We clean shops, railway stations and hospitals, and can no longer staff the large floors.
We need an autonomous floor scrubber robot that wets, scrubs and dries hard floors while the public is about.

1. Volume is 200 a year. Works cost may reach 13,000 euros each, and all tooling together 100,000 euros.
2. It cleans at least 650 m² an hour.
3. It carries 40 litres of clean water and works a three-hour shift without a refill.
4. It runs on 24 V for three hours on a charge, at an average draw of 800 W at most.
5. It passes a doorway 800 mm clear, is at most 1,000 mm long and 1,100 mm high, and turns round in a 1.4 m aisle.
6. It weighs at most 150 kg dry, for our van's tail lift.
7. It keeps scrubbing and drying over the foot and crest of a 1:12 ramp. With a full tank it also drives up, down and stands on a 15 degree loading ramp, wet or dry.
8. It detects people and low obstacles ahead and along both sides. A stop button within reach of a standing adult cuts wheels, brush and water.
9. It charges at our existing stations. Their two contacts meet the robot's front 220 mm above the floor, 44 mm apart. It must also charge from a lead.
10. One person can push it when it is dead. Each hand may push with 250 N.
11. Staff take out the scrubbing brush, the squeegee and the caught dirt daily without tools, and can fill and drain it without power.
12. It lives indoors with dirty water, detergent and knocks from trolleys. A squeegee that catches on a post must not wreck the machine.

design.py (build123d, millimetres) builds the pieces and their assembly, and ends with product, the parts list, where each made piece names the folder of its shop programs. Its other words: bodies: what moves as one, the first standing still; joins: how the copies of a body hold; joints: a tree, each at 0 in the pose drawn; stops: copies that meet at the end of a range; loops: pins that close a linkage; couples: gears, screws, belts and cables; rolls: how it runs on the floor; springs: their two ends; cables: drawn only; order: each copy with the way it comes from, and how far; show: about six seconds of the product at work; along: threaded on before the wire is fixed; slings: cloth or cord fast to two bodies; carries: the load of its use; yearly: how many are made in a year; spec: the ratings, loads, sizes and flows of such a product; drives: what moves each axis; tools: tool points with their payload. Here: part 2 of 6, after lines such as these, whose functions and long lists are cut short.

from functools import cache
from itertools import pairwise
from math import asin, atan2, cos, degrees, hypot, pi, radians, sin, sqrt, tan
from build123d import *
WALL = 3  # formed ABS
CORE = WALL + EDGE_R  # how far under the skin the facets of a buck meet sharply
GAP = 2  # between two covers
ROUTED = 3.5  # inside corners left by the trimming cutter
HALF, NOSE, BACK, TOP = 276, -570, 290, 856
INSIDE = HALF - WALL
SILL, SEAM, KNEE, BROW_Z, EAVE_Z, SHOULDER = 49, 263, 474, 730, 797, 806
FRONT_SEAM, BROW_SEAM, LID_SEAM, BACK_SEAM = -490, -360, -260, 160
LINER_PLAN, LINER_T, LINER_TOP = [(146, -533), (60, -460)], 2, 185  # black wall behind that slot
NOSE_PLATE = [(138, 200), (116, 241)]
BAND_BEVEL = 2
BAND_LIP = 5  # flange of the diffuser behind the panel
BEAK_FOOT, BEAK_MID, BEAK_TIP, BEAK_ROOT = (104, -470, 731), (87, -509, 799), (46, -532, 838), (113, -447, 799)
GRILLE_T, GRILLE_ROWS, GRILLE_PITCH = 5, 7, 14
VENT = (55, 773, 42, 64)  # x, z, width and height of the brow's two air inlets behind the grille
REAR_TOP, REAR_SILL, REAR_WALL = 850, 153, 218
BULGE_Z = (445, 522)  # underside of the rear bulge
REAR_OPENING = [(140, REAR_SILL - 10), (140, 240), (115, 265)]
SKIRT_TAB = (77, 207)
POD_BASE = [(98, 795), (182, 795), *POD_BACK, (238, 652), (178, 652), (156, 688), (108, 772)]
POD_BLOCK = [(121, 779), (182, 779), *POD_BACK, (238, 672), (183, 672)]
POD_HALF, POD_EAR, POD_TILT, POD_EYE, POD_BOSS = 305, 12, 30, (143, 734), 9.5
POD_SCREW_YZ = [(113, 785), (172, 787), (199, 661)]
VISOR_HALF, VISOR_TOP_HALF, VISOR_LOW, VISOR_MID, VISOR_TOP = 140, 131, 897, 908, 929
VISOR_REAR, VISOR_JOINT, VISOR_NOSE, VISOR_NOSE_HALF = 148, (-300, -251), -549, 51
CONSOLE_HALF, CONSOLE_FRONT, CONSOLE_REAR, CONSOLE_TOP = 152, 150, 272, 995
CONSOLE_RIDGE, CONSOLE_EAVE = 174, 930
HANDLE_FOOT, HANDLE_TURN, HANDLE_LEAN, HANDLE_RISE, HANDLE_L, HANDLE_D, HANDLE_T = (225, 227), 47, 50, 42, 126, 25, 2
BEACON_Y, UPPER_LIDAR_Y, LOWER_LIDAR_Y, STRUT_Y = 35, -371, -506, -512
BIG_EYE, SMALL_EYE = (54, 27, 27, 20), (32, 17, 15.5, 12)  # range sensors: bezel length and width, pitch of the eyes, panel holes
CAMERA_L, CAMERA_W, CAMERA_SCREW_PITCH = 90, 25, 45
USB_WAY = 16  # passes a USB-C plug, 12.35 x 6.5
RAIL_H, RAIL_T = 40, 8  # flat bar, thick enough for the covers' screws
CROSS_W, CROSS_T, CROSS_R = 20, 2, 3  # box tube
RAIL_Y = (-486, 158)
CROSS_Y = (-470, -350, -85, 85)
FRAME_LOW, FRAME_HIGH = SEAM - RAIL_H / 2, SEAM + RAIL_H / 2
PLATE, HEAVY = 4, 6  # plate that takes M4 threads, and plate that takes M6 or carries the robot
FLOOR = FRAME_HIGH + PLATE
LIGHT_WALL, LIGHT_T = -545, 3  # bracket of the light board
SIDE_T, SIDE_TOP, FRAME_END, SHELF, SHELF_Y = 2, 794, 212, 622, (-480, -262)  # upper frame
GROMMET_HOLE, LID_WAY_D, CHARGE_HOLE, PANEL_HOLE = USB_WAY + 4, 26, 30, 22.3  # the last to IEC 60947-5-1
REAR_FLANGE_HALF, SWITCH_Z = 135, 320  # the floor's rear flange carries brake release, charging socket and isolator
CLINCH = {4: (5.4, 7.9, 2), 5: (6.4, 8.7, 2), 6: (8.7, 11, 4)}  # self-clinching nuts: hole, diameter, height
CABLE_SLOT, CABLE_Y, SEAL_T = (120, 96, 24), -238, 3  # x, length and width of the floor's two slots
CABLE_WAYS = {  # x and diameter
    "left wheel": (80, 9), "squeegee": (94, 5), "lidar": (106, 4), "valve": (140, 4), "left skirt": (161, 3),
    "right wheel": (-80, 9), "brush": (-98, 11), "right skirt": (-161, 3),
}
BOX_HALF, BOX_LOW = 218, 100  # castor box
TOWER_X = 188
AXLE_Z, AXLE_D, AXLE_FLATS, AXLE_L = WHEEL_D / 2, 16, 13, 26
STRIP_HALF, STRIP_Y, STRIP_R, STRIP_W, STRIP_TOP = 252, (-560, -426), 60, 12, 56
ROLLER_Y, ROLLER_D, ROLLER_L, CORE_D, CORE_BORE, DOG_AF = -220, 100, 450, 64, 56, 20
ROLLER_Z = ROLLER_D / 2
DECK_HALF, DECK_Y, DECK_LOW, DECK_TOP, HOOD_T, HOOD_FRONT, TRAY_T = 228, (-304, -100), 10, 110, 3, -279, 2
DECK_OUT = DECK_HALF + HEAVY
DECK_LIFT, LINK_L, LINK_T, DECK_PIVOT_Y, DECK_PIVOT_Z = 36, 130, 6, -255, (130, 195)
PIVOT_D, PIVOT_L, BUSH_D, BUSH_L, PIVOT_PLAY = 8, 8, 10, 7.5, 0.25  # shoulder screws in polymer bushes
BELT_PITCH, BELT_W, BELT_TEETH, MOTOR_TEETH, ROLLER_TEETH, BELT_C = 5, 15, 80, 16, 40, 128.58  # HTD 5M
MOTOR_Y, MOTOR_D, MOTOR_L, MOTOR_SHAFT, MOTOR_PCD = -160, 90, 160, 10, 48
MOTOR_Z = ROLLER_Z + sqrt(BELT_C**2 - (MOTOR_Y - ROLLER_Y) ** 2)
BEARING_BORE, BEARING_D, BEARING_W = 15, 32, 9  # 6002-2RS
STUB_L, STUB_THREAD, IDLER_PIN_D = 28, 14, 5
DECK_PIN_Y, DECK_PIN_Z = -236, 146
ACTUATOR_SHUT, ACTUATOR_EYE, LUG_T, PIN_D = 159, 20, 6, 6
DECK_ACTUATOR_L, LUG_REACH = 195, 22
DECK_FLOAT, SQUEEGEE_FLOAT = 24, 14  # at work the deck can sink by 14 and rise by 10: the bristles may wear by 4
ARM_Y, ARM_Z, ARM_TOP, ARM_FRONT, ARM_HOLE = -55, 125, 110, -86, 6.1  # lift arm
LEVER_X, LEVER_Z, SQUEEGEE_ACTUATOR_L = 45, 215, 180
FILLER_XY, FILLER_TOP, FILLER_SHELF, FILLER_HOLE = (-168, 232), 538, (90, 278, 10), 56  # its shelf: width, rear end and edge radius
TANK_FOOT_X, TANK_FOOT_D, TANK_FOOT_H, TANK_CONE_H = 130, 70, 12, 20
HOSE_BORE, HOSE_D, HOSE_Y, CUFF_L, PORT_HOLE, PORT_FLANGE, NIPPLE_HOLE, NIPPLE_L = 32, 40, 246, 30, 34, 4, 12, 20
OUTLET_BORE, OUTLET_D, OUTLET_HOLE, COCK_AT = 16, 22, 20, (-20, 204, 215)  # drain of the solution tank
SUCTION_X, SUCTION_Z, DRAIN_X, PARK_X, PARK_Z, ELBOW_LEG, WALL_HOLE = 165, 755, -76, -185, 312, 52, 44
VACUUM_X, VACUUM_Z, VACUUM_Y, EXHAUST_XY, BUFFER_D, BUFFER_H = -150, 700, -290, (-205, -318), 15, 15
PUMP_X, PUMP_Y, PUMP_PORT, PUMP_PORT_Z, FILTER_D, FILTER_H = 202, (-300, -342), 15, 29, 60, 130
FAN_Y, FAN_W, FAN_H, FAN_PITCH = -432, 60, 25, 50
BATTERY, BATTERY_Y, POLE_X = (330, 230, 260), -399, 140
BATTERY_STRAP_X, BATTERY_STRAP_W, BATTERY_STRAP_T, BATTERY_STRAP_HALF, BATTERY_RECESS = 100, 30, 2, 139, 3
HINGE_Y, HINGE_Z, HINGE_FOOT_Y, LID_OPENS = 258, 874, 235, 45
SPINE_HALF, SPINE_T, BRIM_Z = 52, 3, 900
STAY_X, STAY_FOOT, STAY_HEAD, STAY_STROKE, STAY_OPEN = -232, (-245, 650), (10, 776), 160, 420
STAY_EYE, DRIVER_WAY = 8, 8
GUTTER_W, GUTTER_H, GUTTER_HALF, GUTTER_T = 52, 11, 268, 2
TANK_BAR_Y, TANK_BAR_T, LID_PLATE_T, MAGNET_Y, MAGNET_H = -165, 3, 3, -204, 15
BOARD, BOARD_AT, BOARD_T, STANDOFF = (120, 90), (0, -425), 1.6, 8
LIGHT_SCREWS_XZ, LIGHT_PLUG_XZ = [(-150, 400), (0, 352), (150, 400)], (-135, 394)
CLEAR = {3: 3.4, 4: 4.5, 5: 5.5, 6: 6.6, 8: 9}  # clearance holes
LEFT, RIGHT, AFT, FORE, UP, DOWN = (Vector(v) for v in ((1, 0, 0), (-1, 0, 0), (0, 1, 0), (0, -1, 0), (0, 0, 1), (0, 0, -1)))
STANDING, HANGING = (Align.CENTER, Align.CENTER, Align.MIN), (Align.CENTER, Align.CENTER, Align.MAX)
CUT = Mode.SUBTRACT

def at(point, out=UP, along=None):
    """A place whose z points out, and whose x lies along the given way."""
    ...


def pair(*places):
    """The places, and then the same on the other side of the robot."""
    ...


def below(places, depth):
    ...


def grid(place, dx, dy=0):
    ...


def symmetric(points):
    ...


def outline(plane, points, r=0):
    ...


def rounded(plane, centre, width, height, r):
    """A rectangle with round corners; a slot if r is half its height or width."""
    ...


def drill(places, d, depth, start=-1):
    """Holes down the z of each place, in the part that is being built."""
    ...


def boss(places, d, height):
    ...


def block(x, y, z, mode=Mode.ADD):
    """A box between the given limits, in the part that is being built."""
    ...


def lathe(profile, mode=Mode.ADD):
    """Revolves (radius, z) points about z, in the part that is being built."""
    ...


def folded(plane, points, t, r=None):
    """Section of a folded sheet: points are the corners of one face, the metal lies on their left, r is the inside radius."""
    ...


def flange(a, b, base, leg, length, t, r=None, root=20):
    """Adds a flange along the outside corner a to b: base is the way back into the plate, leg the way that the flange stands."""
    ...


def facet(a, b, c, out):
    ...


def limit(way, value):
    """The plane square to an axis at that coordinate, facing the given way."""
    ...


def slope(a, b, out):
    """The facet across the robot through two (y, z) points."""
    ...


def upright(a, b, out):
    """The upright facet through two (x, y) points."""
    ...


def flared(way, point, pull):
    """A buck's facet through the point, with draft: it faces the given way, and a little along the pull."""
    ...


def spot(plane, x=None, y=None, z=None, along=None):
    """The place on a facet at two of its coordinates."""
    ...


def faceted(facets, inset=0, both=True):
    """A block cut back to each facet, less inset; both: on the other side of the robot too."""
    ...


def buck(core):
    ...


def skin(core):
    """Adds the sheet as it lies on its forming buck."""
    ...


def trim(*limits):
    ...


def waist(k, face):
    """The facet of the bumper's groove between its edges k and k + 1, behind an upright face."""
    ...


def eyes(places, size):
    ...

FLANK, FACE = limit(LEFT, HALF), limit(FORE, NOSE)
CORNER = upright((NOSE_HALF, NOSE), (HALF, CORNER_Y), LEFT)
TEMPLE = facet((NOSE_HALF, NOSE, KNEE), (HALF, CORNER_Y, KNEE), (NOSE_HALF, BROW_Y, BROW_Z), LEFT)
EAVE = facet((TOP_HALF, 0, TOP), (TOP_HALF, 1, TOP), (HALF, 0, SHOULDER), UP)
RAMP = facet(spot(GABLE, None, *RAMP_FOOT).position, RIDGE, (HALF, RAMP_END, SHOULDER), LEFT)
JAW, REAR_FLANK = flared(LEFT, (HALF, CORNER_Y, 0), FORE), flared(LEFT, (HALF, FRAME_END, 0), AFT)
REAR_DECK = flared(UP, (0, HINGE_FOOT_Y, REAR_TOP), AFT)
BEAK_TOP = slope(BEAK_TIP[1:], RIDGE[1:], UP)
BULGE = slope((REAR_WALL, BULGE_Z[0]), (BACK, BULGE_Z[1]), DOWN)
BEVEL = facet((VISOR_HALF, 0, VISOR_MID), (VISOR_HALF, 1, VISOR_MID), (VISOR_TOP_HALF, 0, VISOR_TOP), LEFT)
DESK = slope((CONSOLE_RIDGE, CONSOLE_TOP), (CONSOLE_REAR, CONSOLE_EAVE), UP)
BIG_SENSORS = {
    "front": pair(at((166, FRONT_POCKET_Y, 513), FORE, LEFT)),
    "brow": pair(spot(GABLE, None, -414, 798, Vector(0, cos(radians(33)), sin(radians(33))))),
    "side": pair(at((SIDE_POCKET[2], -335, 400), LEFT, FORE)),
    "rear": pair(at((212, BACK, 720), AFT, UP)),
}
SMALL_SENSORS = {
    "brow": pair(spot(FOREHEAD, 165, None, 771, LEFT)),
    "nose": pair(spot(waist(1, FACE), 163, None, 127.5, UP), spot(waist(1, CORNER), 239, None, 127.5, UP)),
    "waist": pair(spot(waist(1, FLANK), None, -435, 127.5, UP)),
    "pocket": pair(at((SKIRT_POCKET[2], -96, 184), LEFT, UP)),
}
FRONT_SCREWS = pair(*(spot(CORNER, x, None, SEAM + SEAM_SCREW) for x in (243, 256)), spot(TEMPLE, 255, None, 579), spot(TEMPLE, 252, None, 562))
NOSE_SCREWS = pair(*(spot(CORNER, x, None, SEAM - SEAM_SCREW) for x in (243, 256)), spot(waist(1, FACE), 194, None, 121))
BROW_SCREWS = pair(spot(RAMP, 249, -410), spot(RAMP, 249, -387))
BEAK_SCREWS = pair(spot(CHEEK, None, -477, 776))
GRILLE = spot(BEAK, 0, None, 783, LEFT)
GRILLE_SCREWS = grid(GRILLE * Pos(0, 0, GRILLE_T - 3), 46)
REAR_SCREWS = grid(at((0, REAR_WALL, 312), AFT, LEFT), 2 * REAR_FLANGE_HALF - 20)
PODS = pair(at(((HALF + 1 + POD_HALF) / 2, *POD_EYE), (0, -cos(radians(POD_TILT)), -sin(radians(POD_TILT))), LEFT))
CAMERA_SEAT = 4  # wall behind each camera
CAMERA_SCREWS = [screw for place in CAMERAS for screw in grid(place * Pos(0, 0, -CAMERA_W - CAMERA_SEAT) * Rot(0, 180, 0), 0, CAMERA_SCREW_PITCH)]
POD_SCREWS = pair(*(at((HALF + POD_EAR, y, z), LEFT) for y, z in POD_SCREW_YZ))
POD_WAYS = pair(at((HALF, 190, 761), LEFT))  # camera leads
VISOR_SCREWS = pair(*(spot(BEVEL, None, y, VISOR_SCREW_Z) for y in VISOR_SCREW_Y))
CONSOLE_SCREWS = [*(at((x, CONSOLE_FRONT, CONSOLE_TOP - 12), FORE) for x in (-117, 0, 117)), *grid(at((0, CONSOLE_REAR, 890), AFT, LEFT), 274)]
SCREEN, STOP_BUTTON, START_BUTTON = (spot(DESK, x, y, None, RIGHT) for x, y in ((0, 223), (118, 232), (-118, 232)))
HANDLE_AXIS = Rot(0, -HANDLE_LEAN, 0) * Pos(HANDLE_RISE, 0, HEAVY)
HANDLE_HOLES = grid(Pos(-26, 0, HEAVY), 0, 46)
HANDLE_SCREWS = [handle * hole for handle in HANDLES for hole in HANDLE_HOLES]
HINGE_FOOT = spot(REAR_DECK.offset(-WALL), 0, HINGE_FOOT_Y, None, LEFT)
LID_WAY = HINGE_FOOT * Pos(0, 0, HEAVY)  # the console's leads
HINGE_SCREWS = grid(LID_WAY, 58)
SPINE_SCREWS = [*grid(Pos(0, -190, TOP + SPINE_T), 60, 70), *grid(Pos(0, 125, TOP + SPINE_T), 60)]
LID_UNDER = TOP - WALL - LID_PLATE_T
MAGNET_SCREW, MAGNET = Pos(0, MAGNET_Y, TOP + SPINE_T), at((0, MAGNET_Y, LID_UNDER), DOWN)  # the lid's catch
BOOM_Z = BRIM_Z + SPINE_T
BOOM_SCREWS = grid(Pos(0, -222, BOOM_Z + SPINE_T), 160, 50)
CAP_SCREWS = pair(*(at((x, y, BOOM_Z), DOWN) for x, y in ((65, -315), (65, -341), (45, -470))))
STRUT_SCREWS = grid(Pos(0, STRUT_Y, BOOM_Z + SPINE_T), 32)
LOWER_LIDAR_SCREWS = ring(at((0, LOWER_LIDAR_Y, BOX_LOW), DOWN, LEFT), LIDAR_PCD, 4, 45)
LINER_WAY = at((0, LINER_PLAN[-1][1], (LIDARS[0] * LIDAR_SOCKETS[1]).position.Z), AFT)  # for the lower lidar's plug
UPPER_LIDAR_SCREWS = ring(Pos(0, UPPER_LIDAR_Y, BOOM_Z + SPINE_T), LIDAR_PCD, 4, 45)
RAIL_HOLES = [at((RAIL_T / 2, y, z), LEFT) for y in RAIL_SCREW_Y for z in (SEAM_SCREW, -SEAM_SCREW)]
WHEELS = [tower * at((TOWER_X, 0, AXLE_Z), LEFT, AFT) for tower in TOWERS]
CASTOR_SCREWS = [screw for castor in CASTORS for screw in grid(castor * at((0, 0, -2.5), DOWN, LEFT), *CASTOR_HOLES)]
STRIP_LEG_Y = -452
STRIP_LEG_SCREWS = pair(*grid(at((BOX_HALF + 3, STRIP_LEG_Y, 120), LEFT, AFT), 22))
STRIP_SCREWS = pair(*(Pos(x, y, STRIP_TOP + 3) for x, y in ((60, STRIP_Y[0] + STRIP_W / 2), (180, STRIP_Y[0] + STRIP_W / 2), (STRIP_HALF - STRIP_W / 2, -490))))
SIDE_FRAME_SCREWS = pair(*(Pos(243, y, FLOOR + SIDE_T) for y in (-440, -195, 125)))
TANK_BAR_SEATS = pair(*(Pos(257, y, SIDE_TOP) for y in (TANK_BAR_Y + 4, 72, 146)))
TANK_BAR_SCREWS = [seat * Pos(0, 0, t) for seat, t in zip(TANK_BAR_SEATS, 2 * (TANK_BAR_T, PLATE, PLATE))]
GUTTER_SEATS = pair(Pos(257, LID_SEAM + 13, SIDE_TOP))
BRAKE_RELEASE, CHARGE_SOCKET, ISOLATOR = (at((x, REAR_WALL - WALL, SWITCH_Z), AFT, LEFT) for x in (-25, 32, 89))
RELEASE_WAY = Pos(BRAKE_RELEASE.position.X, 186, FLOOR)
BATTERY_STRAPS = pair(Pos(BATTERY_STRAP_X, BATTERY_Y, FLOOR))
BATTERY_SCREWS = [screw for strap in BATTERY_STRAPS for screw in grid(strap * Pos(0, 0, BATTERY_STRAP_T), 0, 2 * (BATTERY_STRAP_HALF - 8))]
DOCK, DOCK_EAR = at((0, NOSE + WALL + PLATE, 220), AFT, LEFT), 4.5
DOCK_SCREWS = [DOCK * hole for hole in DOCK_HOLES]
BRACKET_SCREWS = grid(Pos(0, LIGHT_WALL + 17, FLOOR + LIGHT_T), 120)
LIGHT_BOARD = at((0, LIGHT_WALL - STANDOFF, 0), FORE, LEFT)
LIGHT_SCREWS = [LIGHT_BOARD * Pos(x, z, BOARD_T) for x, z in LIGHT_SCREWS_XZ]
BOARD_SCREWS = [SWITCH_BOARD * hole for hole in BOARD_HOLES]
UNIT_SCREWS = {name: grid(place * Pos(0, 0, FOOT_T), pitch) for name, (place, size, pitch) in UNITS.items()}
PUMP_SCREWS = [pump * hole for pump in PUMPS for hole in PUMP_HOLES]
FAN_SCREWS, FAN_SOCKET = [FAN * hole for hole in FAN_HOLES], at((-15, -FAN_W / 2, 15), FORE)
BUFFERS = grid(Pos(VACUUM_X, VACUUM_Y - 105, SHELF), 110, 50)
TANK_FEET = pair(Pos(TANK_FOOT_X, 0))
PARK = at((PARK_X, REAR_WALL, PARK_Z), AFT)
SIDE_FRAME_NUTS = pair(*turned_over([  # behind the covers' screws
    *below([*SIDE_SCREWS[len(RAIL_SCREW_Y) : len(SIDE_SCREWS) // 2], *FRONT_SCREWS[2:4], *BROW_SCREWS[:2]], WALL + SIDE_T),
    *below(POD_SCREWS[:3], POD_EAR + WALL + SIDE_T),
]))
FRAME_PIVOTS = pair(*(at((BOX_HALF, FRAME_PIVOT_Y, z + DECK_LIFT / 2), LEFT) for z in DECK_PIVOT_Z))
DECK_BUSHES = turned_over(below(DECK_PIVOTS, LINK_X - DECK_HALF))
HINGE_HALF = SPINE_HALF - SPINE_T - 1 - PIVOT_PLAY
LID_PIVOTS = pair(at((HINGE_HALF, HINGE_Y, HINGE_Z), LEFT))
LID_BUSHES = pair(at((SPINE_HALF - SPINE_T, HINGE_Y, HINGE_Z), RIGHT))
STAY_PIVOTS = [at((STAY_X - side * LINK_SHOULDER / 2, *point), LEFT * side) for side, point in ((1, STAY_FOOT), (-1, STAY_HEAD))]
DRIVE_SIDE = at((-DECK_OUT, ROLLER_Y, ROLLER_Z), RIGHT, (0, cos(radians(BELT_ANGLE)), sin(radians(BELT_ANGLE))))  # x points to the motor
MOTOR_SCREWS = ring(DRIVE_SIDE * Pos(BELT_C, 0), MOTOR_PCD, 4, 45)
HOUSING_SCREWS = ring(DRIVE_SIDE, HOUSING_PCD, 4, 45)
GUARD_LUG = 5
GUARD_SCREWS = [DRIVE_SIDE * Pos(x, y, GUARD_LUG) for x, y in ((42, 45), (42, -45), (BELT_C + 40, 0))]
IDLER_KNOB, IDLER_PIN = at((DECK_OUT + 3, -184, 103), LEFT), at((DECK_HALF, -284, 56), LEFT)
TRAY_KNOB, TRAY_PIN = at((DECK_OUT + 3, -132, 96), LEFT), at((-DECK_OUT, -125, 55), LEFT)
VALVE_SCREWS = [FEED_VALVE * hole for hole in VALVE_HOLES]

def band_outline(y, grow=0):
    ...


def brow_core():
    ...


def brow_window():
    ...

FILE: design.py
def brow_vents():
    x, z, width, height = VENT
    return [rounded(Plane.XZ.offset(-BEAK_TIP[1]), (side * x, z), width, height, 10) for side in (1, -1)]


def brow_notch():
    """What is trimmed off each side of the brow, where the side panel rises to the lid."""
    rise = (EAVE_Z - BROW_Z) / (LID_SEAM - BROW_SEAM)
    line = [(y, BROW_Z + GAP / 2 + (y - BROW_SEAM) * rise) for y in (BROW_SEAM - 15, LID_SEAM + 10)]
    return [*line, (line[1][0], line[0][1])]


def make_brow():
    with BuildPart() as part:
        skin(brow_core())
        trim(limit(DOWN, BROW_Z + GAP / 2), limit(AFT, LID_SEAM - GAP))
        extrude(outline(Plane.YZ, brow_notch()), HALF + 5, both=True, mode=CUT)
        for window in (brow_window(), *brow_vents()):
            extrude(window, 62, dir=AFT, mode=CUT)
        drill(eyes(BIG_SENSORS["brow"], BIG_EYE), BIG_EYE[3], CORE)
        drill(eyes(SMALL_SENSORS["brow"], SMALL_EYE), SMALL_EYE[3], WALL + 1)
        drill([*BROW_SCREWS, *BEAK_SCREWS, *below(GRILLE_SCREWS, 2)], CLEAR[5], WALL + 1)
    return part.part


@cache
def lid_core():
    walls = [flared(LEFT, (HALF, 0, SHOULDER), UP), flared(FORE, (0, LID_SEAM - 20, TOP), UP), flared(AFT, (0, BACK_SEAM + 20, TOP), UP)]
    return faceted([*walls, EAVE, limit(UP, TOP), limit(DOWN, EAVE_Z - 20)], CORE)


def make_lid():
    with BuildPart() as part:
        skin(lid_core())
        trim(limit(DOWN, EAVE_Z + 4), limit(FORE, LID_SEAM + GAP), limit(AFT, BACK_SEAM - GAP / 2))
        drill([*SPINE_SCREWS, MAGNET_SCREW], CLEAR[6], SPINE_T + WALL + 1)
    return part.part


@cache
def rear_core():
    limits = [REAR_FLANK, limit(FORE, BACK_SEAM - 20)]
    side, waistline = ((spot(REAR_FLANK, None, y, 0).position.X, y) for y in (238, BACK_SEAM + 6))
    back = (236, BACK)
    top = [flared(EAVE.z_dir, (HALF, BACK_SEAM, SHOULDER), AFT), REAR_DECK, slope((BACK - 20, REAR_TOP), (BACK, REAR_TOP - 20), UP)]
    with BuildPart() as core:
        add(faceted([*limits, *top, limit(AFT, BACK), upright(side, back, AFT), BULGE, facet((*side, BULGE_Z[1]), (*back, BULGE_Z[1]), (*waistline, 440), DOWN)], CORE))
        add(faceted([*limits, limit(AFT, REAR_WALL), upright(waistline, (232, REAR_WALL), AFT), flared(DOWN, (0, REAR_WALL, REAR_SILL - 20), AFT), limit(UP, 600)], CORE))
    return core.part


def rear_opening():
    return outline(Plane.XZ.offset(-REAR_WALL), symmetric(REAR_OPENING), 8)


def rear_notch():
    """Open to the front, under the console: the cover comes off with the lid in place."""
    return rounded(Plane.XY.offset(REAR_TOP), (0, HINGE_Y - 60), 2 * SPINE_HALF + 6, 120, 8)


def filler_window():
    """A hand reaches the filler's cap through it, and a hose its neck."""
    return rounded(Plane.XZ.offset(-BACK), (FILLER_XY[0] - 4, FILLER_TOP + 80), 100, 130, 20)


REAR_HOLES = [  # for hoses, the drain hose's end, brake release, charging socket, isolator, screws, spacers, bosses, leads and range sensors
    ([spot(BULGE, x, y) for x, y in ((SUCTION_X, HOSE_Y + 1), (DRAIN_X, HOSE_Y - 2))], 66),
    ([PARK, *below([BRAKE_RELEASE, CHARGE_SOCKET, ISOLATOR], -WALL)], WALL_HOLE),
    (REAR_SCREWS, CLEAR[5]),
    (pair(*(spot(REAR_FLANK, None, y, z) for y, z in POD_SCREW_YZ[1:])), POD_BOSS + 1.5),
    (below(HANDLE_SCREWS, HEAVY), 13.5),
    (below(POD_WAYS, -0.5), GROMMET_HOLE + 8),
    (eyes(BIG_SENSORS["rear"], BIG_EYE), BIG_EYE[3]),
]


def make_rear_cover():
    with BuildPart() as part:
        skin(rear_core())
        trim(limit(DOWN, REAR_SILL), limit(FORE, BACK_SEAM + GAP / 2))
        for opening in (rear_opening(), filler_window()):
            extrude(opening, WALL, dir=FORE, mode=CUT)
        extrude(rear_notch(), 2 * WALL, both=True, mode=CUT)
        for places, d in REAR_HOLES:
            drill(places, d, WALL + 1)
    return part.part


def make_light_band():
    with BuildPart() as part:
        extrude(band_outline(NOSE + BAND_BEVEL, -0.5), WALL - BAND_BEVEL, dir=AFT)
        extrude(band_outline(NOSE + WALL, BAND_LIP), WALL, dir=AFT)
    return part.part


def make_nose_plate():
    with BuildPart() as part:
        with BuildSketch(Plane.XZ.offset(-NOSE)) as face:
            Polygon(*symmetric(NOSE_PLATE), align=None)
            offset(amount=-1.2, kind=Kind.INTERSECTION)
            fillet(face.vertices(), ROUTED)
        extrude(amount=-WALL)
        for x in (-22, 22):  # the charging contacts stand in these windows
            extrude(rounded(Plane.XZ.offset(-NOSE), (x, DOCK.position.Z), 30, 24, ROUTED), WALL, dir=AFT, mode=CUT)
    return part.part


def make_grille():
    """Lies on the beak: x across, y up its face."""
    face = Plane(GRILLE)
    corners = [(p.X - 2, p.Y) for p in (face.to_local_coords(Vector(c)) for c in (BEAK_FOOT, BEAK_MID, BEAK_TIP))]
    (x0, y0), (x1, y1), (x2, y2) = corners
    with BuildPart() as part:
        extrude(outline(Plane.XY, symmetric([(x0, y0 + 4), (x1, y1), (x2, y2)]), 2), GRILLE_T)
        chamfer(part.edges().group_by(Axis.Z)[-1], 0.8)
        extrude(rounded(Plane.XY, (0, 0), CAMERA_W + 1, CAMERA_L + 1, (CAMERA_W + 1) / 2), GRILLE_T, mode=CUT)
        for row in range(GRILLE_ROWS):
            y = (row - GRILLE_ROWS // 2) * GRILLE_PITCH - 3
            edge = x0 + (x1 - x0) * (y - y0) / (y1 - y0) if y < y1 else x1 + (x2 - x1) * (y - y1) / (y2 - y1)
            start, end = (31 if row == GRILLE_ROWS // 2 else 20), edge - 13
            for side in (1, -1):
                extrude(rounded(Plane.XY.offset(GRILLE_T), (side * (start + end) / 2, y), end - start, 4, 2), -GRILLE_T, mode=CUT)
        seats = [GRILLE.inverse() * screw for screw in GRILLE_SCREWS]
        drill(seats, 8, 0, start=-4)
        drill(seats, 4, GRILLE_T)
    return part.part


def make_camera_holder():
    """Sits in the beak from cheek to cheek, and carries camera and grille."""
    back = GRILLE_T + 1 - CAMERA_W
    with BuildPart() as part:
        block((-110, 110), (-30, 10), (-WALL, -34))
        block((-20, 20), (-32, 32), (-WALL, back - CAMERA_SEAT))
        add(GRILLE.inverse() * buck(brow_core()), mode=Mode.INTERSECT)
        block((-CAMERA_W / 2 - 0.5, CAMERA_W / 2 + 0.5), (-50, 50), (0, back), CUT)
        block((-76, 76), (-50, 50), (back - CAMERA_SEAT, -40), CUT)
        for side in (1, -1):
            block((side * 32, side * 76), (-50, 50), (0, back), CUT)
        drill([GRILLE.inverse() * screw for screw in CAMERA_SCREWS[:2]], CLEAR[3], CAMERA_SEAT + 1)
        drill([GRILLE.inverse() * screw for screw in (*GRILLE_SCREWS, *BEAK_SCREWS)], 2.8, 16)
        drill([Pos(0, 0, back)], USB_WAY, CAMERA_SEAT + 1)
    return part.part


@cache
def make_left_pod():
    camera = PODS[0]
    with BuildPart() as part:
        extrude(outline(Plane.YZ.offset(HALF), POD_BASE, 3), POD_EAR)
        extrude(outline(Plane.YZ.offset(HALF), POD_BLOCK), POD_HALF - HALF)
        chamfer(part.faces().sort_by(Axis.X)[-1].edges(), 1)
        add(faceted([REAR_FLANK, limit(FORE, BACK_SEAM)], both=False), mode=CUT)
        for points, depth in ((POD_BASE, POD_EAR), (POD_BLOCK, POD_HALF - HALF)):  # hollow from behind
            with BuildSketch(Plane.YZ.offset(HALF)):
                Polygon(*points, align=None)
                offset(amount=-2.5, kind=Kind.INTERSECTION)
                with Locations(*POD_SCREW_YZ):
                    Circle(7, mode=CUT)
                with Locations(Pos(*POD_EYE) * Rot(0, 0, POD_TILT)):
                    Rectangle(2 * (CAMERA_W + CAMERA_SEAT), CAMERA_L + 6, mode=CUT)
            extrude(amount=depth - 2.5, mode=CUT)
        extrude(rounded(Plane(camera).offset(-CAMERA_W), (0, 0), CAMERA_W + 0.6, CAMERA_L + 0.6, CAMERA_W / 2 + 0.3), 70, mode=CUT)
        with Locations(camera * Pos(-4, 0, -CAMERA_W - CAMERA_SEAT)):
            Box(POD_HALF - HALF + 3, 28, 32, align=HANGING, mode=CUT)  # room for the plug
        drill([camera * Pos(0, 0, -CAMERA_W)], USB_WAY, CAMERA_SEAT + 1)
        drill(CAMERA_SCREWS[2:4], CLEAR[3], CAMERA_SEAT + 1)
        drill(CAMERA_SCREWS[2:4], 8, 0, start=-70)
        boss(below(POD_SCREWS[1:3], POD_EAR + WALL), POD_BOSS, 2 * WALL)  # seat on the frame, through the rear cover
        drill(POD_SCREWS[:3], CLEAR[4], POD_EAR + WALL, start=0)
        drill(POD_SCREWS[:3], 9, 0, start=-30)
    return part.part


def make_right_pod():
    return mirror(make_left_pod(), Plane.YZ)


# ---------------------------------------------------------------- lid, visor and console
def visor_joint(way):
    """What lies ahead of the slanted joint between visor and cap, or behind it, with half of their gap."""
    low, high = spot(BEVEL, None, VISOR_JOINT[0], VISOR_MID + 2).position, spot(BEVEL, None, VISOR_JOINT[1], VISOR_TOP - 4).position
    section = Plane(low, x_dir=AFT, z_dir=BEVEL.z_dir)
    (y0, v0), (y1, v1) = ((p.X + way.Y * -0.25, p.Y) for p in map(section.to_local_coords, (low, high)))
    with BuildPart() as part:
        extrude(outline(section.offset(20), [(y0, v0 - 40), (y0, v0), (y1, v1), (y1, v1 + 120), (way.Y * 500, v1 + 120), (way.Y * 500, v0 - 40)]), -220)
        split(bisect_by=Plane.YZ, keep=Keep.TOP)
        mirror(about=Plane.YZ)
    return part.part


def make_visor():
    with BuildPart() as part:
        extrude(folded(Plane.XZ.offset(-VISOR_REAR), symmetric([(VISOR_HALF, VISOR_LOW), (VISOR_HALF, VISOR_MID), (VISOR_TOP_HALF, VISOR_TOP)]), 2), VISOR_REAR - VISOR_JOINT[0])
        add(visor_joint(FORE), mode=CUT)
        drill(VISOR_SCREWS, CLEAR[4], 3)
        drill([Pos(0, BEACON_Y, VISOR_TOP)], PANEL_HOLE, 3)
    return part.part


def make_visor_cap():
    shoulder, nose = (VISOR_HALF, VISOR_JOINT[0]), (VISOR_NOSE_HALF, VISOR_NOSE)
    crown = (VISOR_NOSE_HALF - 13, VISOR_NOSE + 17, VISOR_TOP - 2)
    facets = [limit(LEFT, VISOR_HALF), BEVEL, limit(UP, VISOR_TOP), limit(FORE, VISOR_NOSE), upright(shoulder, nose, LEFT)]
    facets += [facet((*shoulder, VISOR_MID), (*nose, VISOR_MID), crown, LEFT), slope((VISOR_NOSE, VISOR_MID), crown[1:], FORE), limit(DOWN, VISOR_LOW - 10), limit(AFT, VISOR_JOINT[1] + 10)]
    with BuildPart() as part:
        add(faceted(facets))
        add(faceted(facets, 2), mode=CUT)
        trim(limit(DOWN, VISOR_LOW))
        add(visor_joint(AFT), mode=CUT)
        boss([Pos(screw.position + UP * SPINE_T) for screw in CAP_SCREWS], 10, VISOR_TOP - BOOM_Z - SPINE_T - 1)
        drill(CAP_SCREWS, 2.8, 16)
    return part.part


def make_spine():
    """Carries the visor on the lid, and runs on under the console to the hinge."""
    inner = BEVEL.offset(-2)
    lip = [(spot(inner, None, 0, z).position.X, z) for z in (VISOR_TOP - 4, BRIM_Z)]
    tail, wall = CONSOLE_FRONT - 4, SPINE_HALF - SPINE_T
    with BuildPart() as part:
        extrude(folded(Plane.XZ.offset(-tail), symmetric([*lip, (SPINE_HALF, BRIM_Z), (SPINE_HALF, TOP)])[::-1], SPINE_T, 4), tail - LID_SEAM - 6)
        extrude(folded(Plane.XZ.offset(-tail), symmetric([(SPINE_HALF, 890), (SPINE_HALF, TOP)])[::-1], SPINE_T, 4), tail - 205)
        for x in (wall, -SPINE_HALF):
            with BuildSketch(Plane.YZ.offset(x)):
                Polygon((200, HINGE_Z - 10), (HINGE_Y, HINGE_Z - 10), (HINGE_Y, HINGE_Z + 10), (200, 890), align=None)
                with Locations((HINGE_Y, HINGE_Z)):
                    Circle(10)
            extrude(amount=SPINE_T)
        drill(LID_BUSHES, BUSH_D, SPINE_T + 1)
        drill(SPINE_SCREWS, CLEAR[5], SPINE_T)
        drill([MAGNET_SCREW], CLEAR[4], SPINE_T)
        drill(VISOR_SCREWS, CLINCH[4][0], 6)
        drill(BOOM_SCREWS, CLINCH[5][0], 2 * SPINE_T + 1)
    return part.part


def make_boom():
    """Reaches from the spine into the visor's cap, and carries the upper lidar."""
    with BuildPart() as part:
        extrude(outline(Plane.XY.offset(BOOM_Z), symmetric([(105, -185), (105, -335), (34, -528)]), 6), SPINE_T)
        drill(BOOM_SCREWS, CLEAR[5], SPINE_T)
        drill([*CAP_SCREWS, *STRUT_SCREWS], 4, SPINE_T)
        drill(UPPER_LIDAR_SCREWS, CLEAR[3], SPINE_T)
        drill([Pos(0, UPPER_LIDAR_Y, BOOM_Z + SPINE_T)], 16, SPINE_T)
        extrude(rounded(Plane.XY.offset(BOOM_Z), (0, -245), 70, 90, 15), SPINE_T, mode=CUT)
    return part.part


def make_visor_strut():
    with BuildPart() as part:
        extrude(outline(Plane.YZ, [(STRUT_Y - 11, BOOM_Z - 8), (STRUT_Y + 11, BOOM_Z - 8), (STRUT_Y + 36, 835), (STRUT_Y + 10, 835)]), 7, both=True)
        extrude(rounded(Plane.XY.offset(BOOM_Z), (0, STRUT_Y), 44, 24, 4), -12)
        split(bisect_by=BEAK_TOP.offset(1), keep=Keep.TOP)  # lands on the brow only when the visor is leant on
        drill(STRUT_SCREWS, 2.8, 16)
    return part.part


def console_profile():
    return [(CONSOLE_REAR, TOP + 1), (CONSOLE_REAR, CONSOLE_EAVE), (CONSOLE_RIDGE, CONSOLE_TOP), (CONSOLE_FRONT + 2, CONSOLE_TOP)]

def make_console():
    rear, low = CONSOLE_REAR - 2, TOP + 1
    plan = [(CONSOLE_HALF - 26, rear), (CONSOLE_HALF, rear), (CONSOLE_HALF, CONSOLE_FRONT)]
    side = [(CONSOLE_FRONT, low), (rear, low), (rear, CONSOLE_EAVE - 6), (rear - 6, CONSOLE_EAVE - 6), (rear - 6, spot(DESK, 0, rear - 6).position.Z), (CONSOLE_RIDGE, CONSOLE_TOP), (CONSOLE_FRONT, CONSOLE_TOP)]
    with BuildPart() as part:
        extrude(folded(Plane.XY.offset(low), symmetric(plan)[::-1], 2), CONSOLE_TOP - low)
        extrude(outline(Plane.YZ, side), CONSOLE_HALF, both=True, mode=Mode.INTERSECT)
        block((-SPINE_HALF, SPINE_HALF), (CONSOLE_FRONT - 1, CONSOLE_FRONT + 3), (TOP, 890), CUT)
        drill(CONSOLE_SCREWS[:3], CLEAR[4], 3)
        drill(CONSOLE_SCREWS[3:], CLINCH[4][0], 5)
        drill(below(LID_PIVOTS, HINGE_HALF - CONSOLE_HALF), DRIVER_WAY, 3)  # a driver reaches the hinge's screws
    return part.part


def make_console_panel():
    with BuildPart() as part:
        extrude(folded(Plane.YZ, [*console_profile(), (CONSOLE_FRONT + 2, CONSOLE_TOP - 22)], 2), CONSOLE_HALF - 4.2, both=True)
        extrude(rounded(Plane(SCREEN), (0, 0), 158, 86, 3), -2, mode=CUT)  # 7 inch touch screen
        drill([STOP_BUTTON, START_BUTTON], PANEL_HOLE, 3)
        drill(CONSOLE_SCREWS[:3], CLINCH[4][0], 5)
        drill(CONSOLE_SCREWS[3:], CLEAR[4], 3)
    return part.part


def make_lid_plate():
    """Backs the lid, presses the tank's gasket and takes the gas spring."""
    top, edge = TOP - WALL, STAY_PIVOTS[1].position.X
    with BuildPart() as part:
        extrude(outline(Plane.XY.offset(top), [(150, 145), (-150, 145), (edge + 15, 70), (edge + 15, -30), (-150, -130), (-60, -245), (60, -245), (150, -130)], 10), -LID_PLATE_T)
        flange((edge, STAY_HEAD[0] - 14, top), (edge, STAY_HEAD[0] + 42, top), LEFT, DOWN, top - STAY_HEAD[1] + 12, LID_PLATE_T, 4)
        drill(SPINE_SCREWS, CLINCH[5][0], 12)
        drill([MAGNET_SCREW], CLEAR[4], 12)
        drill(STAY_PIVOTS[1:], CLINCH[5][0], LID_PLATE_T + 1)
    return part.part


def make_hinge_bracket():
    """Stands on z = 0."""
    pivots, screws = ([HINGE_FOOT.inverse() * place for place in places] for places in (LID_PIVOTS, HINGE_SCREWS))
    y, z = pivots[0].position.Y, pivots[0].position.Z
    with BuildPart() as part:
        extrude(folded(Plane.XZ, symmetric([(HINGE_HALF, z + 12), (HINGE_HALF, 0)])[::-1], HEAVY), 40, both=True)
        with BuildSketch(Plane.YZ):
            Polygon((-22, 0), (y - 4, 0), (y - 4, 2 * HEAVY + 2), (y, z - 9), (y, z + 9), (-22, z + 9), align=None)
            with Locations((y, z)):
                Circle(9)
        extrude(amount=HINGE_HALF, both=True, mode=Mode.INTERSECT)
        drill(pivots, 6, HEAVY + 1)
        drill(screws, CLEAR[6], HEAVY)
        drill([Pos(0, 0, HEAVY)], LID_WAY_D, HEAVY)
    return part.part


@cache
def make_handle_bracket():
    lean, reach = radians(HANDLE_LEAN), HANDLE_RISE + 19
    with BuildPart() as part:
        extrude(folded(Plane.XZ, [(-20, 0), (0, 0), (reach * cos(lean), reach * sin(lean))], HEAVY), 18, both=True)
        extrude(outline(Plane.XY, [(-10, 18), (-18, 32), (-38, 32), (-38, -32), (-18, -32), (-10, -18)], 4), HEAVY)
        drill(HANDLE_HOLES, CLEAR[6], HEAVY)
        drill([HANDLE_AXIS], 8, HEAVY)  # vents the tube
    return part.part


@cache
def make_handle_tube():
    with BuildPart() as part:
        Cylinder(HANDLE_D / 2, HANDLE_L, align=STANDING)
        Hole(HANDLE_D / 2 - HANDLE_T)
    return part.part


# ---------------------------------------------------------------- frame
def box_tube(plane, width, height, wall, r, length):
    extrude(rounded(plane, (0, 0), width, height, r), length)
    extrude(rounded(plane, (0, 0), width - 2 * wall, height - 2 * wall, r - wall), length, mode=CUT)


@cache
def make_rail():
    with BuildPart() as part:
        block((-RAIL_T / 2, RAIL_T / 2), RAIL_Y, (-RAIL_H / 2, RAIL_H / 2))
        drill(RAIL_HOLES, 4, RAIL_T)
    return part.part


@cache
def make_cross_member():
    with BuildPart() as part:
        box_tube(Plane.YZ.offset(RAIL_T - INSIDE), CROSS_W, RAIL_H, CROSS_T, CROSS_R, 2 * (INSIDE - RAIL_T))
    return part.part


def make_floor_plate():
    edge, rear = INSIDE - 4, REAR_WALL - WALL
    top = Plane.XY.offset(FLOOR)
    with BuildPart() as part:
        extrude(outline(top, symmetric([(250, LIGHT_WALL + 7), (edge, -516), (edge, RAIL_Y[1]), (228, rear - 9)]), 5), -PLATE)
        flange((-REAR_FLANGE_HALF, rear, FRAME_HIGH), (REAR_FLANGE_HALF, rear, FRAME_HIGH), FORE, UP, 62, PLATE)
        extrude(rounded(top, (0, DECK_PIN_Y - 14), 42, 70, 6), -PLATE, mode=CUT)  # deck actuator
        for side in (1, -1):
            extrude(rounded(top, (side * CABLE_SLOT[0], CABLE_Y), *CABLE_SLOT[1:], 6), -PLATE, mode=CUT)
            extrude(rounded(top, (side * TANK_FOOT_X, -145), 140, 70, 20), -PLATE, mode=CUT)  # the tank spans these windows
        extrude(rounded(top, (0, 0), 130, 120, 20), -PLATE, mode=CUT)
        for k in range(-2, 3):  # the fan blows out here
            extrude(rounded(top, (PUMP_X, FAN_Y + 10 * k), 54 - 4 * k**2, 6, 3), -PLATE, mode=CUT)
        drill([Pos(PUMP_X + PUMP_PORT + 3, -246, FLOOR)], 30, PLATE)
        drill([RELEASE_WAY], GROMMET_HOLE, PLATE)
        drill([Pos(*EXHAUST_XY, FLOOR)], 41, PLATE)
        drill([foot * Pos(0, 0, FLOOR) for foot in TANK_FEET], TANK_FOOT_D + 3, PLATE)
        drill([CHARGE_SOCKET], CHARGE_HOLE + 0.5, PLATE)
        drill([BRAKE_RELEASE, ISOLATOR], PANEL_HOLE, PLATE)
        drill([*SIDE_FRAME_SCREWS, *BATTERY_SCREWS, *BRACKET_SCREWS, *UNIT_SCREWS["contactor"], *UNIT_SCREWS["fuse box"], *PUMP_SCREWS[:2], *below(FAN_SCREWS, FAN_H), *REAR_SCREWS], 4, 8)
    return part.part


def cable_seal(side):
    """Shuts a slot of the floor against spray, and grips the leads. Each hole is slit to the edge, for the plugs"""
    x, length, width = CABLE_SLOT
    with BuildPart() as part:
        extrude(rounded(Plane.XY, (side * x, 0), length + 14, width + 14, 6), SEAL_T)
        for x, d in CABLE_WAYS.values():
            drill([Pos(x, 0, SEAL_T)], d, SEAL_T)
    return part.part


def make_left_cable_seal():
    return cable_seal(1)


def make_right_cable_seal():
    return cable_seal(-1)


def make_cock_tab():
    """Hangs under the floor, and holds the solution tank's drain cock in the rear opening; z is the cock's axis and y points up."""
    rise = FRAME_HIGH - COCK_AT[2]
    with BuildPart() as part:
        with BuildSketch():
            Polygon((-18, 0), (18, 0), (24, rise), (-24, rise), align=None)
            Circle(18)
            Circle(PANEL_HOLE / 2, mode=CUT)
        extrude(amount=-PLATE)
    return part.part


def make_light_bracket():
    """With this off, the battery slides out forward."""
    wall, top = Plane.XZ.offset(-LIGHT_WALL), max(z for x, z in LIGHT_SCREWS_XZ) + 12
    with BuildPart() as part:
        extrude(outline(wall, symmetric([(75, FLOOR + 8), (162, top - 26), (162, top), (116, top), (60, 368)]), 4), LIGHT_T, dir=AFT)
        flange((-72, LIGHT_WALL, FLOOR), (72, LIGHT_WALL, FLOOR), UP, AFT, 25, LIGHT_T)
        drill(BRACKET_SCREWS, CLEAR[4], LIGHT_T)
        drill(LIGHT_SCREWS, 3, BOARD_T + STANDOFF + LIGHT_T)
        extrude(rounded(Plane(LIGHT_BOARD * Pos(*LIGHT_PLUG_XZ)), (0, 15), 16, 50, 8), -STANDOFF - LIGHT_T, mode=CUT)  # notch for the light board's plug
    return part.part


def make_front_bar():
    """Joins the rails' ends behind the seam of the nose, and carries the nose plate and the charging contacts."""
    face, corner = NOSE + WALL, CORNER.offset(-WALL)
    plan = [(INSIDE, RAIL_Y[0]), (INSIDE, spot(corner, INSIDE, None, 0).position.Y), (spot(corner, None, face, 0).position.X, face)]
    with BuildPart() as part:
        extrude(folded(Plane.XY.offset(FRAME_LOW), symmetric(plan)[::-1], PLATE), RAIL_H)
        extrude(outline(Plane.XZ.offset(-face), symmetric([(160, FRAME_LOW + 10), (160, 194)]), 5), PLATE, dir=AFT)
        extrude(rounded(Plane(DOCK), (0, 0), 84, 30, 3), -PLATE, mode=CUT)
        drill([*FRONT_SCREWS, *NOSE_SCREWS], 4, WALL + PLATE + 1)
        drill(DOCK_SCREWS, 3, DOCK_EAR + PLATE)
    return part.part


@cache
def make_skirt_tab():
    with BuildPart() as part:
        extrude(rounded(Plane.YZ, (0, -(FRAME_LOW - SKIRT_TAB[1]) / 2), 26, FRAME_LOW - SKIRT_TAB[1] + 24, 3), -PLATE)
        trim(limit(UP, 0))
        drill([at((0, 0, SKIRT_TAB[1] - FRAME_LOW), LEFT)], 4, PLATE)
    return part.part


def make_castor_box():
    rear, face = CROSS_Y[1] + CROSS_W / 2, waist(1, FACE).offset(-WALL)
    front, tongue = CROSS_Y[0] - CROSS_W / 2, BOX_HALF - 2 * HEAVY - 2
    with BuildPart() as part:
        extrude(folded(Plane.XZ.offset(-rear), symmetric([(BOX_HALF, FRAME_LOW), (BOX_HALF, BOX_LOW)])[::-1], HEAVY), rear - front)
        extrude(outline(Plane.XY.offset(BOX_LOW), symmetric([(tongue, front + 10), (tongue, -536)]), 4), HEAVY)
        for x in (tongue - 26, -tongue):  # tabs for the nose
            flange(*(spot(face, end, None, BOX_LOW).position for end in (x, x + 26)), AFT, face.z_dir.cross(LEFT), 33, HEAVY, root=24)
        drill(CASTOR_SCREWS, CLEAR[8], 10)
        drill(FRAME_PIVOTS, 6, HEAVY + 1)
        drill(STRIP_LEG_SCREWS, 5, 10)
        drill(NOSE_SCREWS[2::3], 4, 10)
        drill(LOWER_LIDAR_SCREWS, CLEAR[3], HEAVY)
    return part.part


def make_lidar_liner():
    """Stands on the castor box behind the lower lidar, and keeps the roller's spray off it."""
    foot = BOX_LOW + HEAVY
    with BuildPart() as part:
        extrude(folded(Plane.XY.offset(foot), symmetric(LINER_PLAN), LINER_T), LINER_TOP - foot)
        drill([LINER_WAY], GROMMET_HOLE, LINER_T)
    return part.part


@cache
def make_wheel_tower():
    reach, shoulder = CROSS_Y[3] + CROSS_W / 2, 170
    edge = reach - 2 * HEAVY - 2
    with BuildPart() as part:
        extrude(folded(Plane.XY.offset(shoulder), [(TOWER_X - 50, -reach), (TOWER_X, -reach), (TOWER_X, reach), (TOWER_X - 50, reach)], HEAVY), FRAME_LOW - shoulder)
        extrude(outline(Plane.YZ.offset(TOWER_X), symmetric([(edge, shoulder + 20), (edge, 110), (30, AXLE_Z - 28)]), 8), -HEAVY)
        with BuildSketch(Plane(WHEELS[0])):  # the axle's flats take the motor's torque
            Circle(AXLE_D / 2 + 0.15)
            Rectangle(AXLE_FLATS + 0.3, 2 * AXLE_D, mode=Mode.INTERSECT)
        extrude(amount=-HEAVY, mode=CUT)
        drill(grid(at((TOWER_X, 0, ARM_Z), LEFT, AFT), 2 * ARM_Y), BUSH_D, HEAVY)
    return part.part


def make_actuator_bridge():
    high = DECK_PIN_Z + DECK_ACTUATOR_L + LUG_REACH - FLOOR
    with BuildPart() as part:
        extrude(folded(Plane.XZ, symmetric([(55, 0), (55, high)])[::-1], HEAVY), 16, both=True)
    return part.part


def actuator_lug(reach, travel):
    """The pin lies along x, at the top of a slot that lets it go down so far."""
    with BuildPart() as part:
        with BuildSketch(Plane.YZ):
            Polygon((-16, -reach), (16, -reach), (9, 0), (-9, 0), align=None)
            Circle(9)
        extrude(amount=LUG_T / 2, both=True)
        if travel:
            extrude(rounded(Plane.YZ, (0, -travel / 2), PIN_D + 0.4, PIN_D + 0.4 + travel, PIN_D / 2 + 0.2), LUG_T, both=True, mode=CUT)
        else:
            drill([at((LUG_T / 2, 0, 0), LEFT)], PIN_D + 0.2, LUG_T)
    return part.part


def make_bridge_lug():
    return actuator_lug(LUG_REACH, 0)


def make_deck_lug():
    return actuator_lug(DECK_PIN_Z - DECK_TOP, DECK_FLOAT)


def make_rear_lug():
    """Hangs behind the last cross member, for the squeegee's actuator."""
    y, back = ARM_Y + SQUEEGEE_ACTUATOR_L, CROSS_Y[3] + CROSS_W / 2
    with BuildPart() as part:
        with BuildSketch(Plane.YZ):
            Polygon((y - 8, LEVER_Z), (y + 8, LEVER_Z), (y + 25, FRAME_HIGH), (back, FRAME_HIGH), (back, FRAME_LOW + 3), (y - 8, FRAME_LOW - 3), align=None)
            with Locations((y, LEVER_Z)):
                Circle(8)
                Circle(PIN_D / 2 + 0.1, mode=CUT)
        extrude(amount=LUG_T / 2, both=True)
    return part.part


@cache
def make_left_frame():
    """Stands behind the side panel, with tabs for the front panel and the brow."""
    temple, ramp = (lambda z, face=face.offset(-WALL): spot(face, INSIDE, None, z).position for face in (TEMPLE, RAMP))
    low, high, rear, side = FLOOR + 5, SIDE_TOP - 5, RAIL_Y[1], Plane.YZ.offset(INSIDE)
    front = [(point.Y + 8, point.Z) for point in (temple(KNEE), temple(700), ramp(729), ramp(high))]
    with BuildPart() as part:
        extrude(outline(side, [(front[0][0], low), *front, (rear + 4, high), (rear + 4, high + 6), (FRAME_END, high + 6), (FRAME_END, 645), (rear - 5, 610), (rear - 5, low)]), -SIDE_T)
        flange((INSIDE, -465, FLOOR), (INSIDE, rear - 15, FLOOR), UP, RIGHT, 36, SIDE_T)
        flange((INSIDE, LID_SEAM, SIDE_TOP), (INSIDE, rear, SIDE_TOP), DOWN, RIGHT, 26, SIDE_T)
        flange((INSIDE, rear, 310), (INSIDE, rear, 595), FORE, RIGHT, 24, SIDE_T)
        flange(temple(535), temple(590), AFT, TEMPLE.z_dir.cross(UP), 44, SIDE_T)
        flange(ramp(733), ramp(775), DOWN, RIGHT - RAMP.z_dir * RIGHT.dot(RAMP.z_dir), 48, SIDE_T)
        for window in ([(-470, 325), (-230, 325), (-230, 575), (-432, 575), (-470, 470)], [(-398, 635), (-280, 635), (-280, 745), (-335, 745), (-372, 705)], [(-145, 325), (112, 325), (112, 745), (-145, 745)]):
            extrude(outline(side, window, 15), -SIDE_T, mode=CUT)
        drill(SIDE_FRAME_NUTS, CLINCH[4][0], SIDE_T)
        drill(POD_WAYS, GROMMET_HOLE, 8)
        drill(SIDE_FRAME_SCREWS, CLEAR[4], SIDE_T)
        drill([*TANK_BAR_SEATS, *GUTTER_SEATS], CLINCH[5][0], SIDE_T)
        drill([at((INSIDE, *STAY_HEAD), LEFT)], 2 * DRIVER_WAY, SIDE_T)  # the gas spring's screw goes in here, on the right
    return part.part


def make_right_frame():
    return mirror(make_left_frame(), Plane.YZ)


def make_shelf():
    (front, rear), edge = SHELF_Y, INSIDE - SIDE_T
    with BuildPart() as part:
        extrude(outline(Plane.XY.offset(SHELF), symmetric([(edge, rear), (edge, front + 30), (244, front)]), 3), -PLATE)
        drill([Pos(*EXHAUST_XY, SHELF)], 54, PLATE)
        drill([*BUFFERS, *PUMP_SCREWS[2:], *(screw for name in ("computer", "wheel driver", "brush driver", "converter") for screw in UNIT_SCREWS[name])], 4, 8)
        drill(BOARD_SCREWS, 3, BOARD_T + STANDOFF + PLATE)
    return part.part


STAY_POST_L = INSIDE - SIDE_T + STAY_PIVOTS[0].position.X
STAY_THREAD, STAY_HOLE = 11, 14
STAY_POST = [(0, 0), (22, 0), (22, 4), (10, 8), (10, STAY_POST_L - 1), (9, STAY_POST_L), *((r, STAY_POST_L - z) for r, z in ((2.5, 0), (2.5, STAY_THREAD), (2.1, STAY_THREAD), (2.1, STAY_HOLE), (0, STAY_HOLE + 1.3)))]


def turned(profile):
    with BuildPart() as part:
        lathe(profile)
    return part.part


def make_stay_post():
    return turned(STAY_POST)


def make_tank_bar():
    """Holds the recovery tank down; the lid's magnet lands on its tongue."""
    front, strike = TANK_BAR_Y - 22, LID_UNDER - MAGNET_H - TANK_BAR_T
    with BuildPart() as part:
        extrude(folded(Plane.YZ, [(front, SIDE_TOP + 20), (front, SIDE_TOP), (TANK_BAR_Y + 15, SIDE_TOP)], TANK_BAR_T), 240, both=True)
        extrude(folded(Plane.YZ, [(MAGNET_Y - 14, strike), (front, strike), (front, SIDE_TOP + 10)], TANK_BAR_T), 30, both=True)
        extrude(rounded(Plane.XY.offset(SIDE_TOP), (0, TANK_BAR_Y + 2), 2 * INSIDE - 10, 26, 4), TANK_BAR_T)
        drill(TANK_BAR_SCREWS, CLEAR[5], TANK_BAR_T)
    return part.part


def make_rear_bridge():
    """Holds the recovery tank down, and carries handles and hinge under the rear cover."""
    wall, edge = BACK_SEAM + 10, INSIDE - 5
    top = [(y, spot(REAR_DECK.offset(-WALL - PLATE), 0, y).position.Z) for y in (wall, HINGE_Y + 4)]
    with BuildPart() as part:
        extrude(folded(Plane.YZ, [(110, SIDE_TOP), (wall, SIDE_TOP), *top], PLATE), 234, both=True)
        extrude(outline(Plane.XY.offset(SIDE_TOP), symmetric([(edge, 157), (edge, 60), (225, 60), (165, 110)]), 5), PLATE)
        drill(TANK_BAR_SCREWS, CLEAR[5], PLATE)
        drill([*HANDLE_SCREWS, *HINGE_SCREWS], CLINCH[6][0], HEAVY + WALL + PLATE)
        drill([LID_WAY], LID_WAY_D, HEAVY + PLATE)
    return part.part


def make_gutter():
    """Lies under the seam of brow and lid, and sheds what comes through over the side panels."""
    front, rear = LID_SEAM - GUTTER_W / 2, LID_SEAM + GUTTER_W / 2
    with BuildPart() as part:
        extrude(folded(Plane.YZ, [(front, SIDE_TOP + GUTTER_H), (front, SIDE_TOP), (rear, SIDE_TOP), (rear, SIDE_TOP + GUTTER_H)], GUTTER_T), GUTTER_HALF, both=True)
        drill(below(GUTTER_SEATS, -GUTTER_T), CLEAR[5], GUTTER_T)
    return part.part


@cache
def make_battery_strap():
    half, high = BATTERY[1] / 2, BATTERY[2]
    with BuildPart() as part:
        extrude(folded(Plane.YZ, symmetric([(BATTERY_STRAP_HALF, 0), (half + 0.5, 0), (half + 0.5, high)])[::-1], BATTERY_STRAP_T, 1.5 * BATTERY_STRAP_T), BATTERY_STRAP_W / 2, both=True)
        drill([BATTERY_STRAPS[0].inverse() * screw for screw in BATTERY_SCREWS[:2]], CLEAR[4], BATTERY_STRAP_T)
    return part.part


@cache
def make_battery_pad():
    with BuildPart() as part:
        extrude(rounded(Plane.XY, (0, 0), BATTERY_STRAP_W, BATTERY[1] - 30, 4), BATTERY_RECESS + 1)  # the strap squeezes it by 1
    return part.part


def strip_band(z, outer, inner):
    """The U of the strip brush, between two distances from its outer face."""
    with BuildSketch(Plane.XY.offset(z)) as sketch:
        for inset, mode in ((outer, Mode.ADD), (inner, CUT)):
            with Locations((0, STRIP_Y[0] + 200)):
                RectangleRounded(2 * (STRIP_HALF - inset), 400 - 2 * inset, STRIP_R - inset, mode=mode)
        split(bisect_by=Plane.XZ.offset(-STRIP_Y[1]), keep=Keep.TOP)
    return sketch.sketch


def make_strip_carrier():
    with BuildPart() as part:
        extrude(strip_band(STRIP_TOP, -1, STRIP_HALF - BOX_HALF - 10), 3)
        for x, way in ((BOX_HALF, LEFT), (-BOX_HALF, RIGHT)):
            flange((x, STRIP_LEG_Y - 22, STRIP_TOP), (x, STRIP_LEG_Y + 22, STRIP_TOP), way, UP, 74, 3)
        drill(STRIP_LEG_SCREWS, CLEAR[5], 3)
        drill(STRIP_SCREWS, CLEAR[4], 3)
    return part.part


# ---------------------------------------------------------------- scrub deck
def deck_side(x, rear):
    """What both side plates share: the front edge and the ear for the links."""
    ear = DECK_PIVOT_Z[1] + 13
    points = [(DECK_Y[0] + 24, DECK_LOW), (DECK_Y[0], 30), (DECK_Y[0], 100), (DECK_PIVOT_Y - 22, DECK_TOP + 14), (DECK_PIVOT_Y - 14, ear), (DECK_PIVOT_Y + 14, ear), *rear]
    extrude(outline(Plane.YZ.offset(x), points, 5), HEAVY)
    drill(DECK_BUSHES, BUSH_D, HEAVY + 1)


def make_drive_plate():
    with BuildPart() as part:
        deck_side(-DECK_OUT, [(MOTOR_Y - 25, MOTOR_Z + 48), (MOTOR_Y + 38, MOTOR_Z + 48), (MOTOR_Y + 38, 100), (DECK_Y[1], 85), (DECK_Y[1], DECK_LOW)])
        drill([DRIVE_SIDE], BEARING_D - 5, HEAVY)
        drill(HOUSING_SCREWS, CLEAR[4], HEAVY)
        for place, d in [(DRIVE_SIDE * Pos(BELT_C, 0), MOTOR_SHAFT + 10), *((screw, CLEAR[5]) for screw in MOTOR_SCREWS)]:  # slots, to tension the belt
            extrude(rounded(Plane(at(place.position, RIGHT, Plane(DRIVE_SIDE).x_dir)), (0, 0), d + 4, d, d / 2), -HEAVY, mode=CUT)
        drill(GUARD_SCREWS, 4, GUARD_LUG + HEAVY)
        drill([TRAY_PIN], IDLER_PIN_D, 0, start=-HEAVY)
    return part.part


def make_idler_side_plate():
    arch = ROLLER_D / 2 + 3
    with BuildPart() as part:
        deck_side(DECK_HALF, [(DECK_PIVOT_Y + 30, DECK_TOP + 10), (DECK_Y[1] - 22, DECK_TOP + 10), (DECK_Y[1], 100), (DECK_Y[1], 80), (ROLLER_Y, 80), (ROLLER_Y, DECK_LOW)])
        extrude(rounded(Plane.YZ.offset(DECK_HALF), (ROLLER_Y, ROLLER_Z - 30), 2 * arch, 2 * arch + 60, arch), HEAVY, mode=CUT)  # the roller comes out here
        drill([IDLER_KNOB, TRAY_KNOB], 6, 10)
        drill([IDLER_PIN], IDLER_PIN_D, 0, start=-HEAVY)
    return part.part


def make_hood():
    rear = DECK_Y[1] - 2
    with BuildPart() as part:
        section = [(rear - 24, DECK_LOW), (rear, DECK_LOW), (rear, 92), (rear - 18, DECK_TOP), (HOOD_FRONT, DECK_TOP), (HOOD_FRONT, 25)]
        extrude(folded(Plane.YZ, section, HOOD_T), DECK_HALF, both=True)
        drill(VALVE_SCREWS, 3, 8)
    return part.part
